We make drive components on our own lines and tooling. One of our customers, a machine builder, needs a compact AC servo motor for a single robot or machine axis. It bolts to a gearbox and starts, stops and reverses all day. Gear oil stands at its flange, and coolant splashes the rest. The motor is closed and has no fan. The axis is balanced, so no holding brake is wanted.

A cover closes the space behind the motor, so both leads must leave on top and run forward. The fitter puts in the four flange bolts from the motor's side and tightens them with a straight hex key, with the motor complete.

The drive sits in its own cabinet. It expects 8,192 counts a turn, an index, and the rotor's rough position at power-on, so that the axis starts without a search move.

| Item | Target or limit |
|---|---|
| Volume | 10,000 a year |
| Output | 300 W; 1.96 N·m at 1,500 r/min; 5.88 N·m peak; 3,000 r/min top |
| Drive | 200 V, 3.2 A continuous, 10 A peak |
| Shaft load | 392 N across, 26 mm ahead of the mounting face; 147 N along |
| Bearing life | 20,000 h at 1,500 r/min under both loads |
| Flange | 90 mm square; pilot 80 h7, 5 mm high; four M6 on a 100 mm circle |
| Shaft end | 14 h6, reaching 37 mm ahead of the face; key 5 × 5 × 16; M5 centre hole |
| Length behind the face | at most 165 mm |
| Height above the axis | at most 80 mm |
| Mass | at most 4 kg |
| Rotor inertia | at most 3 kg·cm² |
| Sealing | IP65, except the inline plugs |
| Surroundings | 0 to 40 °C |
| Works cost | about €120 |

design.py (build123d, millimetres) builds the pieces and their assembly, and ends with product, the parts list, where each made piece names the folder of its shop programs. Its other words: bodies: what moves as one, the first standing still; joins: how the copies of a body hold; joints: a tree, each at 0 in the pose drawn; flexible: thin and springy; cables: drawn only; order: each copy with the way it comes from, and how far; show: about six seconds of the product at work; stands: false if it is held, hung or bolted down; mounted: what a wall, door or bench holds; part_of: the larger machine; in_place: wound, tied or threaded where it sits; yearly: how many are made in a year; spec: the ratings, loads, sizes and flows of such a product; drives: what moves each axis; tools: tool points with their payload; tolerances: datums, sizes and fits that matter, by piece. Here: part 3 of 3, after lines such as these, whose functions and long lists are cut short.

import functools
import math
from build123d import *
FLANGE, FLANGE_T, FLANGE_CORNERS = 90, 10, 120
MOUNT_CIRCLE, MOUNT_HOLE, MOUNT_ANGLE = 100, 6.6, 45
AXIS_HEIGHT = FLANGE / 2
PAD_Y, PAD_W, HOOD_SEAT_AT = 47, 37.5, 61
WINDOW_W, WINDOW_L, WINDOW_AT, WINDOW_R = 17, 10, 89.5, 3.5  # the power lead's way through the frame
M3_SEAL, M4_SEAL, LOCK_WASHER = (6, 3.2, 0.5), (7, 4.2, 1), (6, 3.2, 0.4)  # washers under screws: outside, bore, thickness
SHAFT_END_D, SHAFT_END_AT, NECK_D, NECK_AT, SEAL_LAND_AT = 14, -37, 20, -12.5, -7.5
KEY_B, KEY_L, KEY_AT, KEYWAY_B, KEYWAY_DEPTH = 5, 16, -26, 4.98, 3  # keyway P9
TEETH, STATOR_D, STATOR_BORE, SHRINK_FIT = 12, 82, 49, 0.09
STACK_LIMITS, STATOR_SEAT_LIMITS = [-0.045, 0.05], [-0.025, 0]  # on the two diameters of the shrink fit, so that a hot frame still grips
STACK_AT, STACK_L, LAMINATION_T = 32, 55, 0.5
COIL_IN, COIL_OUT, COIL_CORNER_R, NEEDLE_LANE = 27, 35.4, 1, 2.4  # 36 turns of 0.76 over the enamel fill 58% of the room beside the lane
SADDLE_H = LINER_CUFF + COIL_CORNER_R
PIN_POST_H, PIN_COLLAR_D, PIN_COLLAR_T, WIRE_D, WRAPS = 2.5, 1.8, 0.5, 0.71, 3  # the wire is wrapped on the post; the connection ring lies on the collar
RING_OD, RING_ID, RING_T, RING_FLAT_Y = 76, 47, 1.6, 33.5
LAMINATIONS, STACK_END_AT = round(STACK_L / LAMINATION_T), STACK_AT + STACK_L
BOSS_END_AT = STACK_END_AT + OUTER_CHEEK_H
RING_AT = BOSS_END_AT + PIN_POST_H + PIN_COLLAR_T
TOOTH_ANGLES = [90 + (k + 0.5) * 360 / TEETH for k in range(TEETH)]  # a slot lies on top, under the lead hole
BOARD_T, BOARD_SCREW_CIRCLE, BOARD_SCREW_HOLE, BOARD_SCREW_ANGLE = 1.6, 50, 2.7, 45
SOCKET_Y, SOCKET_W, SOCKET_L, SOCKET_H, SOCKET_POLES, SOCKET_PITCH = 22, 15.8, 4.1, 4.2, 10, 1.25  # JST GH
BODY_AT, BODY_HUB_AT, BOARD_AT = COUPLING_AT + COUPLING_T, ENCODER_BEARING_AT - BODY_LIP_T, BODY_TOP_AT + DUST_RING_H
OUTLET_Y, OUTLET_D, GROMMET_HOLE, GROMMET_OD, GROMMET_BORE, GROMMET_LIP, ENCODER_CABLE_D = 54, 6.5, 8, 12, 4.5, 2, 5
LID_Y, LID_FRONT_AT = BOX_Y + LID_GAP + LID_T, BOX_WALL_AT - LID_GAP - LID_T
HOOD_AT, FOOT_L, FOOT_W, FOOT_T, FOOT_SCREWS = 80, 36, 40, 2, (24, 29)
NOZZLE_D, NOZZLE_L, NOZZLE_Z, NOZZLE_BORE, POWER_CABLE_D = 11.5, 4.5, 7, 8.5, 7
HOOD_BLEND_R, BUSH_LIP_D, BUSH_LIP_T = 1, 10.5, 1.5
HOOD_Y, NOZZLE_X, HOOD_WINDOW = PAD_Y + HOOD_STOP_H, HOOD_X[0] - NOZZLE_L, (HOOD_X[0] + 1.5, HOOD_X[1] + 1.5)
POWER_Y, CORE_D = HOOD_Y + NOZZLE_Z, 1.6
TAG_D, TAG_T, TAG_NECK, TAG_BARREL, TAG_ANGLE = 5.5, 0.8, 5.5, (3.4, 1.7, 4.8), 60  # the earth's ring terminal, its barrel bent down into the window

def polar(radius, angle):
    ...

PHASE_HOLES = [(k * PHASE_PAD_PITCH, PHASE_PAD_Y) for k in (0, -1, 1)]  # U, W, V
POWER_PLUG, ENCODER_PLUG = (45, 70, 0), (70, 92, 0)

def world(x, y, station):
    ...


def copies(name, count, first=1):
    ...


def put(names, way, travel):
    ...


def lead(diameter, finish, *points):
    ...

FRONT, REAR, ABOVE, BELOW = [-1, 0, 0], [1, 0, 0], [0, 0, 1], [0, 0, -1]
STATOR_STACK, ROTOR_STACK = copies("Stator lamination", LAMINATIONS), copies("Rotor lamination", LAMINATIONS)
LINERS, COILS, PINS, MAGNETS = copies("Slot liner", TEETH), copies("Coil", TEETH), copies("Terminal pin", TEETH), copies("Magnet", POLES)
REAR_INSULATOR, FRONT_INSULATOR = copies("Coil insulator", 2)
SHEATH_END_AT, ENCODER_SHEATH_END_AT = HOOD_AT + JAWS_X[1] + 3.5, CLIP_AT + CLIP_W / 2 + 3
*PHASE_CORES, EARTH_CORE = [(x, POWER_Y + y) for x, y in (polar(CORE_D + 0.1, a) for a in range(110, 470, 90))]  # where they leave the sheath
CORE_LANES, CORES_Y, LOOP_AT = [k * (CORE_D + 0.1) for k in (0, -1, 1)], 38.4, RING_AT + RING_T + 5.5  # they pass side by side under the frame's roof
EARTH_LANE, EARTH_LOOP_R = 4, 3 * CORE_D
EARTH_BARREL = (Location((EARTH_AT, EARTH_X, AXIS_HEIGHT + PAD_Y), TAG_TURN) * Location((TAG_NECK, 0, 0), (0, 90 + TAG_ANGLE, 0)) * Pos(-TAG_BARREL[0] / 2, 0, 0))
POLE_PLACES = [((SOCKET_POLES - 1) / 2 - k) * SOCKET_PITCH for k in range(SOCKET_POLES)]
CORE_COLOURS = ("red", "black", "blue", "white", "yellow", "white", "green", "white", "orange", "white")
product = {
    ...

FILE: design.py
    "bodies": {
        "stator": ["Frame-1"],
        "rotor": ["Shaft-1", "Key-1", "Shaft net-1", *ROTOR_STACK, *copies("Balance ring", 2), *MAGNETS, "Magnet band-1", "Front bearing inner ring-1", "Front circlip-1",
                  "Rear bearing inner ring-1", "Encoder shaft-1", "Spindle screw-1", *copies("Encoder bearing inner ring", 2), "Encoder circlip-1", "Code disc-1"],
    },
    "joins": [
        *[[a, b, "glue"] for stack in (STATOR_STACK, ROTOR_STACK) for a, b in zip(stack, stack[1:])],  # bonding varnish
        *[[lamination, "Frame-1", "press"] for lamination in STATOR_STACK[:-1]],  # shrunk in; the last lies over the undercut
        *[[lamination, "Shaft-1", "press"] for lamination in [*ROTOR_STACK, *copies("Balance ring", 2)]],
        *[[liner, STATOR_STACK[LAMINATIONS // 2], "glue"] for liner in LINERS],  # varnish bonds each to the whole stack and to its coils
        *[[coil, insulator, "tie"] for insulator in (REAR_INSULATOR, FRONT_INSULATOR) for coil in COILS],
        *[[pin, REAR_INSULATOR, "press"] for pin in PINS],
        *[[coil, pin, "solder"] for coil, pin in zip(COILS, PINS)],  # dipped and inspected before the ring goes on
        *[[pin, "Connection ring-1", "solder"] for pin in PINS],
        # The same epoxy beds each magnet on the whole stack, between its nibs
        *[["Magnet band-1", piece, "glue"] for piece in [*MAGNETS, *copies("Balance ring", 2)]],
        ["Stator pin-1", "Frame-1", "press"],
        ["Warning label-1", "Frame-1", "glue"],
        ["Key-1", "Shaft-1", "press"],
        ["Shaft net-1", "Shaft-1", "press"],  # packing, stretched on by hand and taken off before use
        ["Front bearing inner ring-1", "Shaft-1", "press"],
        ["Rear bearing inner ring-1", "Shaft-1", "press"],
        ["Oil seal-1", "Front bracket-1", "press"],
        ["Power bush-1", "Power hood-1", "press"],
        ["Lead bush-1", "Frame-1", "press"],
        *[[ring, "Encoder shaft-1", "press"] for ring in copies("Encoder bearing inner ring", 2)],
        *[[ring, "Encoder body-1", "glue"] for ring in copies("Encoder bearing outer ring", 2)],  # it cures while the wave washer holds them apart
        ["Code disc-1", "Encoder shaft-1", "glue"],
        ["Pin header-1", "Detector board-1", "solder"],
        ["Pin header-1", "Main board-1", "solder"],
        ["Encoder lamp-1", "Main board-1", "solder"],
        ["Board socket-1", "Main board-1", "solder"],
        ["Board plug-1", "Board socket-1", "press"],
    ],
    "joints": [{"name": "shaft", "type": "hinge", "on": "stator", "moves": "rotor", "at": [0, 0, AXIS_HEIGHT], "axis": [1, 0, 0]}],
    # 144 turns a phase and 0.5 mWb a pole give 0.71 N m an ampere: 2.8 A rated, 8.4 A peak. Peak torque at 3000 r/min takes 160 V
    "drives": [{"joint": "shaft", "by": ["Coil-1", "Magnet-1"], "rated": 1.96, "peak": 5.88, "speed": 18000, "brake": False}],
    "tools": [{"on": "Shaft-1", "at": [KEY_AT, 0, AXIS_HEIGHT], "payload_kg": 40}],  # it carries no payload: this is the shaft's rated side load of 392 N
    # Supply, from a drive in its own cabinet, which also holds the mains fuses, the overload trip and the stop circuit:
    #   three phases, 200 V, 2.8 A rated, 8.4 A peak: power plug, power lead 4 x 0.75 mm2 with cores for 150 C, connection ring, pins, coils in a star
    #   earth: power plug, power lead, ring terminal on the frame; its core is the longest, and lies in a bight, so that it is the last to come taut
    #   5 V, 0.2 A: encoder plug, encoder lead of five shielded pairs, board socket, main board, lamp and detector board
    #   back to the drive on four line-driver pairs: for 0.24 s after power comes on U, V and W, then A, B (2048 pulses a turn each, 8192 counts)
    #   and the index; the fourth pair tells which. There is no brake and no fan.
    "cables": [
        lead(POWER_CABLE_D, "black rubber", ((SHEATH_END_AT, 0, AXIS_HEIGHT + POWER_Y), FRONT), ((HOOD_AT + NOZZLE_X - BUSH_LIP_T, 0, AXIS_HEIGHT + POWER_Y), FRONT),
             ((59, 17, 101.5), (0.05, 1, -0.05)), ((63, 35, 96.5), (0.3, 0.88, -0.35)), ((73, 57, 79), (0.4, 0.6, -0.7)), ((90, 76, 40), (0.6, 0.5, -0.6)), ((110, 86, 52), (-0.1, 0, 1)),
             ((75, 80, 82), (-1, 0, 0.15)), ((48, 80, 72), (-0.78, 0, -0.62)), ((26, 74, 28), (0, -0.1, -1)), ((POWER_PLUG[0], POWER_PLUG[1], 5), REAR)),
        lead(ENCODER_CABLE_D, "black rubber", ((ENCODER_SHEATH_END_AT, 0, AXIS_HEIGHT + OUTLET_Y), FRONT), ((LID_FRONT_AT, 0, AXIS_HEIGHT + OUTLET_Y), FRONT),
             ((94, 14, 103), (-0.65, 0.75, 0.05)), ((75, 35, 94), (-0.3, 0.85, -0.4)), ((83, 60, 72), (0.5, 0.45, -0.75)), ((102, 68, 52), (0.7, 0.7, -0.1)), ((96, 90, 64), (-0.8, 0.1, 0.55)),
             ((68, 86, 73), (-1, 0, -0.25)), ((48, 88, 42), (0, 0.2, -1)), ((ENCODER_PLUG[0], ENCODER_PLUG[1], 7), REAR)),
        *[lead(0.9, colour + " plastic", (world(x / 4, OUTLET_Y + (-1) ** k, ENCODER_SHEATH_END_AT), REAR), (world(0.8 * x, FLANGE / 2, BOARD_AT + 2.5), (0.3, 0, -0.95)),
               (world(x, SOCKET_Y + SOCKET_L / 2 + 2.5, BOARD_AT + BOARD_T + SOCKET_H / 2), BELOW))
          for k, (x, colour) in enumerate(zip(POLE_PLACES, CORE_COLOURS))],
        *[lead(CORE_D, colour + " plastic", (world(*core, SHEATH_END_AT), REAR), (world(lane, PAD_Y + 2, WINDOW_AT), BELOW), (world(lane, CORES_Y + 5, WINDOW_AT), BELOW),
               (world(lane, CORES_Y - 0.5, BOSS_END_AT), REAR), (world(lane, CORES_Y - 1.5, RING_AT + RING_T), REAR), (world((lane + x) / 2, y + 5, LOOP_AT), (0, x / 8, -1)), (world(x, y, RING_AT + RING_T), FRONT))
          for core, lane, (x, y), colour in zip(PHASE_CORES, CORE_LANES, PHASE_HOLES, ("red", "blue", "white"))],
        lead(CORE_D, "green plastic", (world(*EARTH_CORE, SHEATH_END_AT), REAR), (world(EARTH_LANE, PAD_Y + 2, WINDOW_AT), BELOW), (world(EARTH_LANE, CORES_Y + 5, WINDOW_AT), BELOW),
             (world(EARTH_LANE, CORES_Y, BOSS_END_AT), REAR), (world(EARTH_LOOP_R, CORES_Y, LOOP_AT - 2), REAR), (world(0, CORES_Y, LOOP_AT - 2 + EARTH_LOOP_R), (0, -1, 0)),
             (world(-EARTH_LOOP_R, CORES_Y, LOOP_AT - 2), FRONT), (world(-EARTH_LANE, CORES_Y, BOSS_END_AT), FRONT),
             ((EARTH_BARREL * Pos(0, 0, TAG_BARREL[2])).position, -Plane(EARTH_BARREL).z_dir)),
        # the wire that runs on from one coil of a pair into the other
        *[lead(WIRE_D, "copper", *((world(*polar(COIL_OUT - 2, angle + turn), STACK_AT - SADDLE_H - 1), (0, *polar(1, angle + turn + 90))) for turn in (10, 20))) for angle in TOOTH_ANGLES[::2]],
    ],
    "order": [
        {"group": "wound stator", "steps": [
            {"put": [STATOR_STACK[0]]},
            *[put(lamination, REAR, 5) for lamination in STATOR_STACK[1:]],
            put(LINERS, REAR, STACK_L + 10),
            put(REAR_INSULATOR, REAR, 10),
            put(FRONT_INSULATOR, FRONT, 10),
            put(PINS, REAR, 10),
            {"put": COILS, "in_place": "wound"},
            put("Connection ring-1", REAR, 10)]},  # with the power lead soldered to it and the earth's bight laced to the phases
        {"group": "magnet rotor", "steps": [
            {"put": ["Shaft-1"]},
            *[put(piece, REAR, 90) for piece in ("Balance ring-1", *ROTOR_STACK)],  # pressed on as one bonded stack
            put(MAGNETS, REAR, 85),
            put("Balance ring-2", REAR, 30),
            {"put": ["Magnet band-1"], "in_place": "wound"},
            put("Bearing retainer-1", FRONT, 65),
            put(["Front bearing inner ring-1", "Front bearing outer ring-1"], FRONT, 60),
            put("Front circlip-1", FRONT, 45),
            put(["Rear bearing inner ring-1", "Rear bearing outer ring-1"], REAR, 25)]},
        {"group": "front end", "steps": [
            {"put": ["Front bracket-1"]},
            put("O-ring-1", REAR, 10),
            put("@magnet rotor", REAR, 60),
            put(copies("Retainer screw seal", 3), FRONT, 12),
            put(copies("Retainer screw", 3), FRONT, 30),
            put("Oil seal-1", FRONT, 45)]},
        {"group": "encoder spindle", "steps": [
            {"put": ["Encoder shaft-1"]},
            put(["Encoder bearing inner ring-2", "Encoder bearing outer ring-2"], FRONT, 30),
            put("Encoder wave washer-1", FRONT, 25),
            put(["Encoder bearing inner ring-1", "Encoder bearing outer ring-1"], FRONT, 20),
            put("Encoder circlip-1", FRONT, 15),
            put("Code disc-1", REAR, 10)]},  # centred on the running spindle
        {"group": "detector", "steps": [{"put": ["Detector board-1"]}, put("Pin header-1", REAR, 5)]},
        {"group": "encoder", "steps": [
            {"put": ["Encoder body-1"]},
            put("Coupling-1", FRONT, 5),
            put(copies("Coupling screw", 2), FRONT, 10),
            put("@detector", REAR, 5),
            put(copies("Detector screw", 2), REAR, 10),
            put("@encoder spindle", REAR, 40),
            put("Dust ring-1", REAR, 15),
            put("Main board-1", REAR, 5),
            put("Board socket-1", REAR, 5),
            put(copies("Board screw", 4), REAR, 20),
            put("Encoder lamp-1", REAR, 10)]},
        {"group": "hood", "steps": [{"put": ["Power hood-1"]}, put("Power bush-1", FRONT, 15)]},
        {"group": "lid", "steps": [{"put": ["Box lid-1"]}, put("Encoder grommet-1", FRONT, 8)]},
        {"put": ["Frame-1"]},
        put("Stator pin-1", ABOVE, 10),
        put("Lead bush-1", ABOVE, 10),
        put("@wound stator", FRONT, 95),  # into the frame at 140 C; its lead, still without a plug, is threaded out through the window first and drawn after it
        put("Wave washer-1", FRONT, 100),
        put("@front end", FRONT, 110),
        put(copies("Bracket screw", 4), FRONT, 25),
        put("@encoder", REAR, 15),
        put(copies("Encoder washer", 2), REAR, 30),
        put(copies("Encoder screw", 2), REAR, 35),
        put("Spindle screw-1", REAR, 45),  # direct current holds the rotor on phase U; the spindle is turned by its flats to the index, and held there
        put("Lead bracket-1", REAR, 10),
        put(copies("Lead bracket screw", 2), REAR, 15),
        put("Board plug-1", ABOVE, 10),  # its lead has been threaded through clip, frame and grommet from the inside
        put("Lead clip-1", ABOVE, 10),
        put("Lead clip screw-1", ABOVE, 12),
        put("Rear gasket-1", REAR, 35),
        put("Rear housing-1", REAR, 40),
        put(copies("Housing screw", 4), REAR, 45),
        put("Lid gasket-1", ABOVE, 25),
        {"put": ["@lid"], "path": [[-2.4, 0, 2.4], [0, 0, 25]]},
        put(copies("Lid screw seal", 4), ABOVE, 5),
        put(copies("Lid screw", 4), ABOVE, 12),
        put(copies("Lid screw seal", 2, 5), FRONT, 5),
        put(copies("Lid screw", 2, 5), FRONT, 12),
        put("Earth tag-1", ABOVE, 8),
        put("Earth washer-1", ABOVE, 5),
        put("Earth screw-1", ABOVE, 12),
        put("Hood gasket-1", ABOVE, 10),  # over the lead's free end, when the earth is fast and has been tested
        put("@hood", ABOVE, 15),  # slid along the lead to a mark on its sheath
        put(copies("Hood washer", 4), ABOVE, 15),
        put(copies("Hood screw", 4), ABOVE, 20),  # they draw the hood's ribs down on the sheath
        put("Tie saddle-1", ABOVE, 10),
        put("Saddle screw-1", ABOVE, 12),
        put("Warning label-1", [0, -1, 0], 10),
        put("Key-1", ABOVE, 8),
        put("Shaft net-1", FRONT, 30),
        put(["Power plug-1", "Encoder plug-1"], ABOVE, 20),  # crimped on the leads' free ends
    ],
    "show": [{"move": {"shaft": 90}, "seconds": 1}, {"move": {"shaft": -180}, "seconds": 1.5}, {"move": {"shaft": 1080}, "seconds": 3.5, "steady": True}],
    "spec": {
        "grams": 3500,
        "size": [None, None, LID_Y + AXIS_HEIGHT + M3_SEAL[2] + 2.4],
        "volts": 200, "watts": 300, "ip": 65,  # the design aim, apart from the inline plugs
        "mates": [["Front bracket-1", f"PCD {MOUNT_CIRCLE}"]],
        "loads": [{"on": "Shaft-1", "newtons": 392, "way": [0, 0, -1], "at": [KEY_AT, 0, AXIS_HEIGHT]},
                  {"on": "Shaft-1", "newtons": 147, "way": [1, 0, 0], "at": [SHAFT_END_AT, 0, AXIS_HEIGHT]},
                  {"joint": "shaft", "newton_metres": 5.88}],
    },
    "tolerances": {
        "Stator lamination": {"features": [{"at": [(STATOR_D + SHRINK_FIT) / 2, 0, LAMINATION_T / 2], "size": STACK_LIMITS}]},
        "Frame": {"features": [{"at": [STATOR_D / 2, 0, STACK_AT + STACK_L / 2], "size": STATOR_SEAT_LIMITS}]},
    },
    "stands": False,
    "mounted": ["Front bracket-1"],
    "part_of": "robot or machine axis",
}
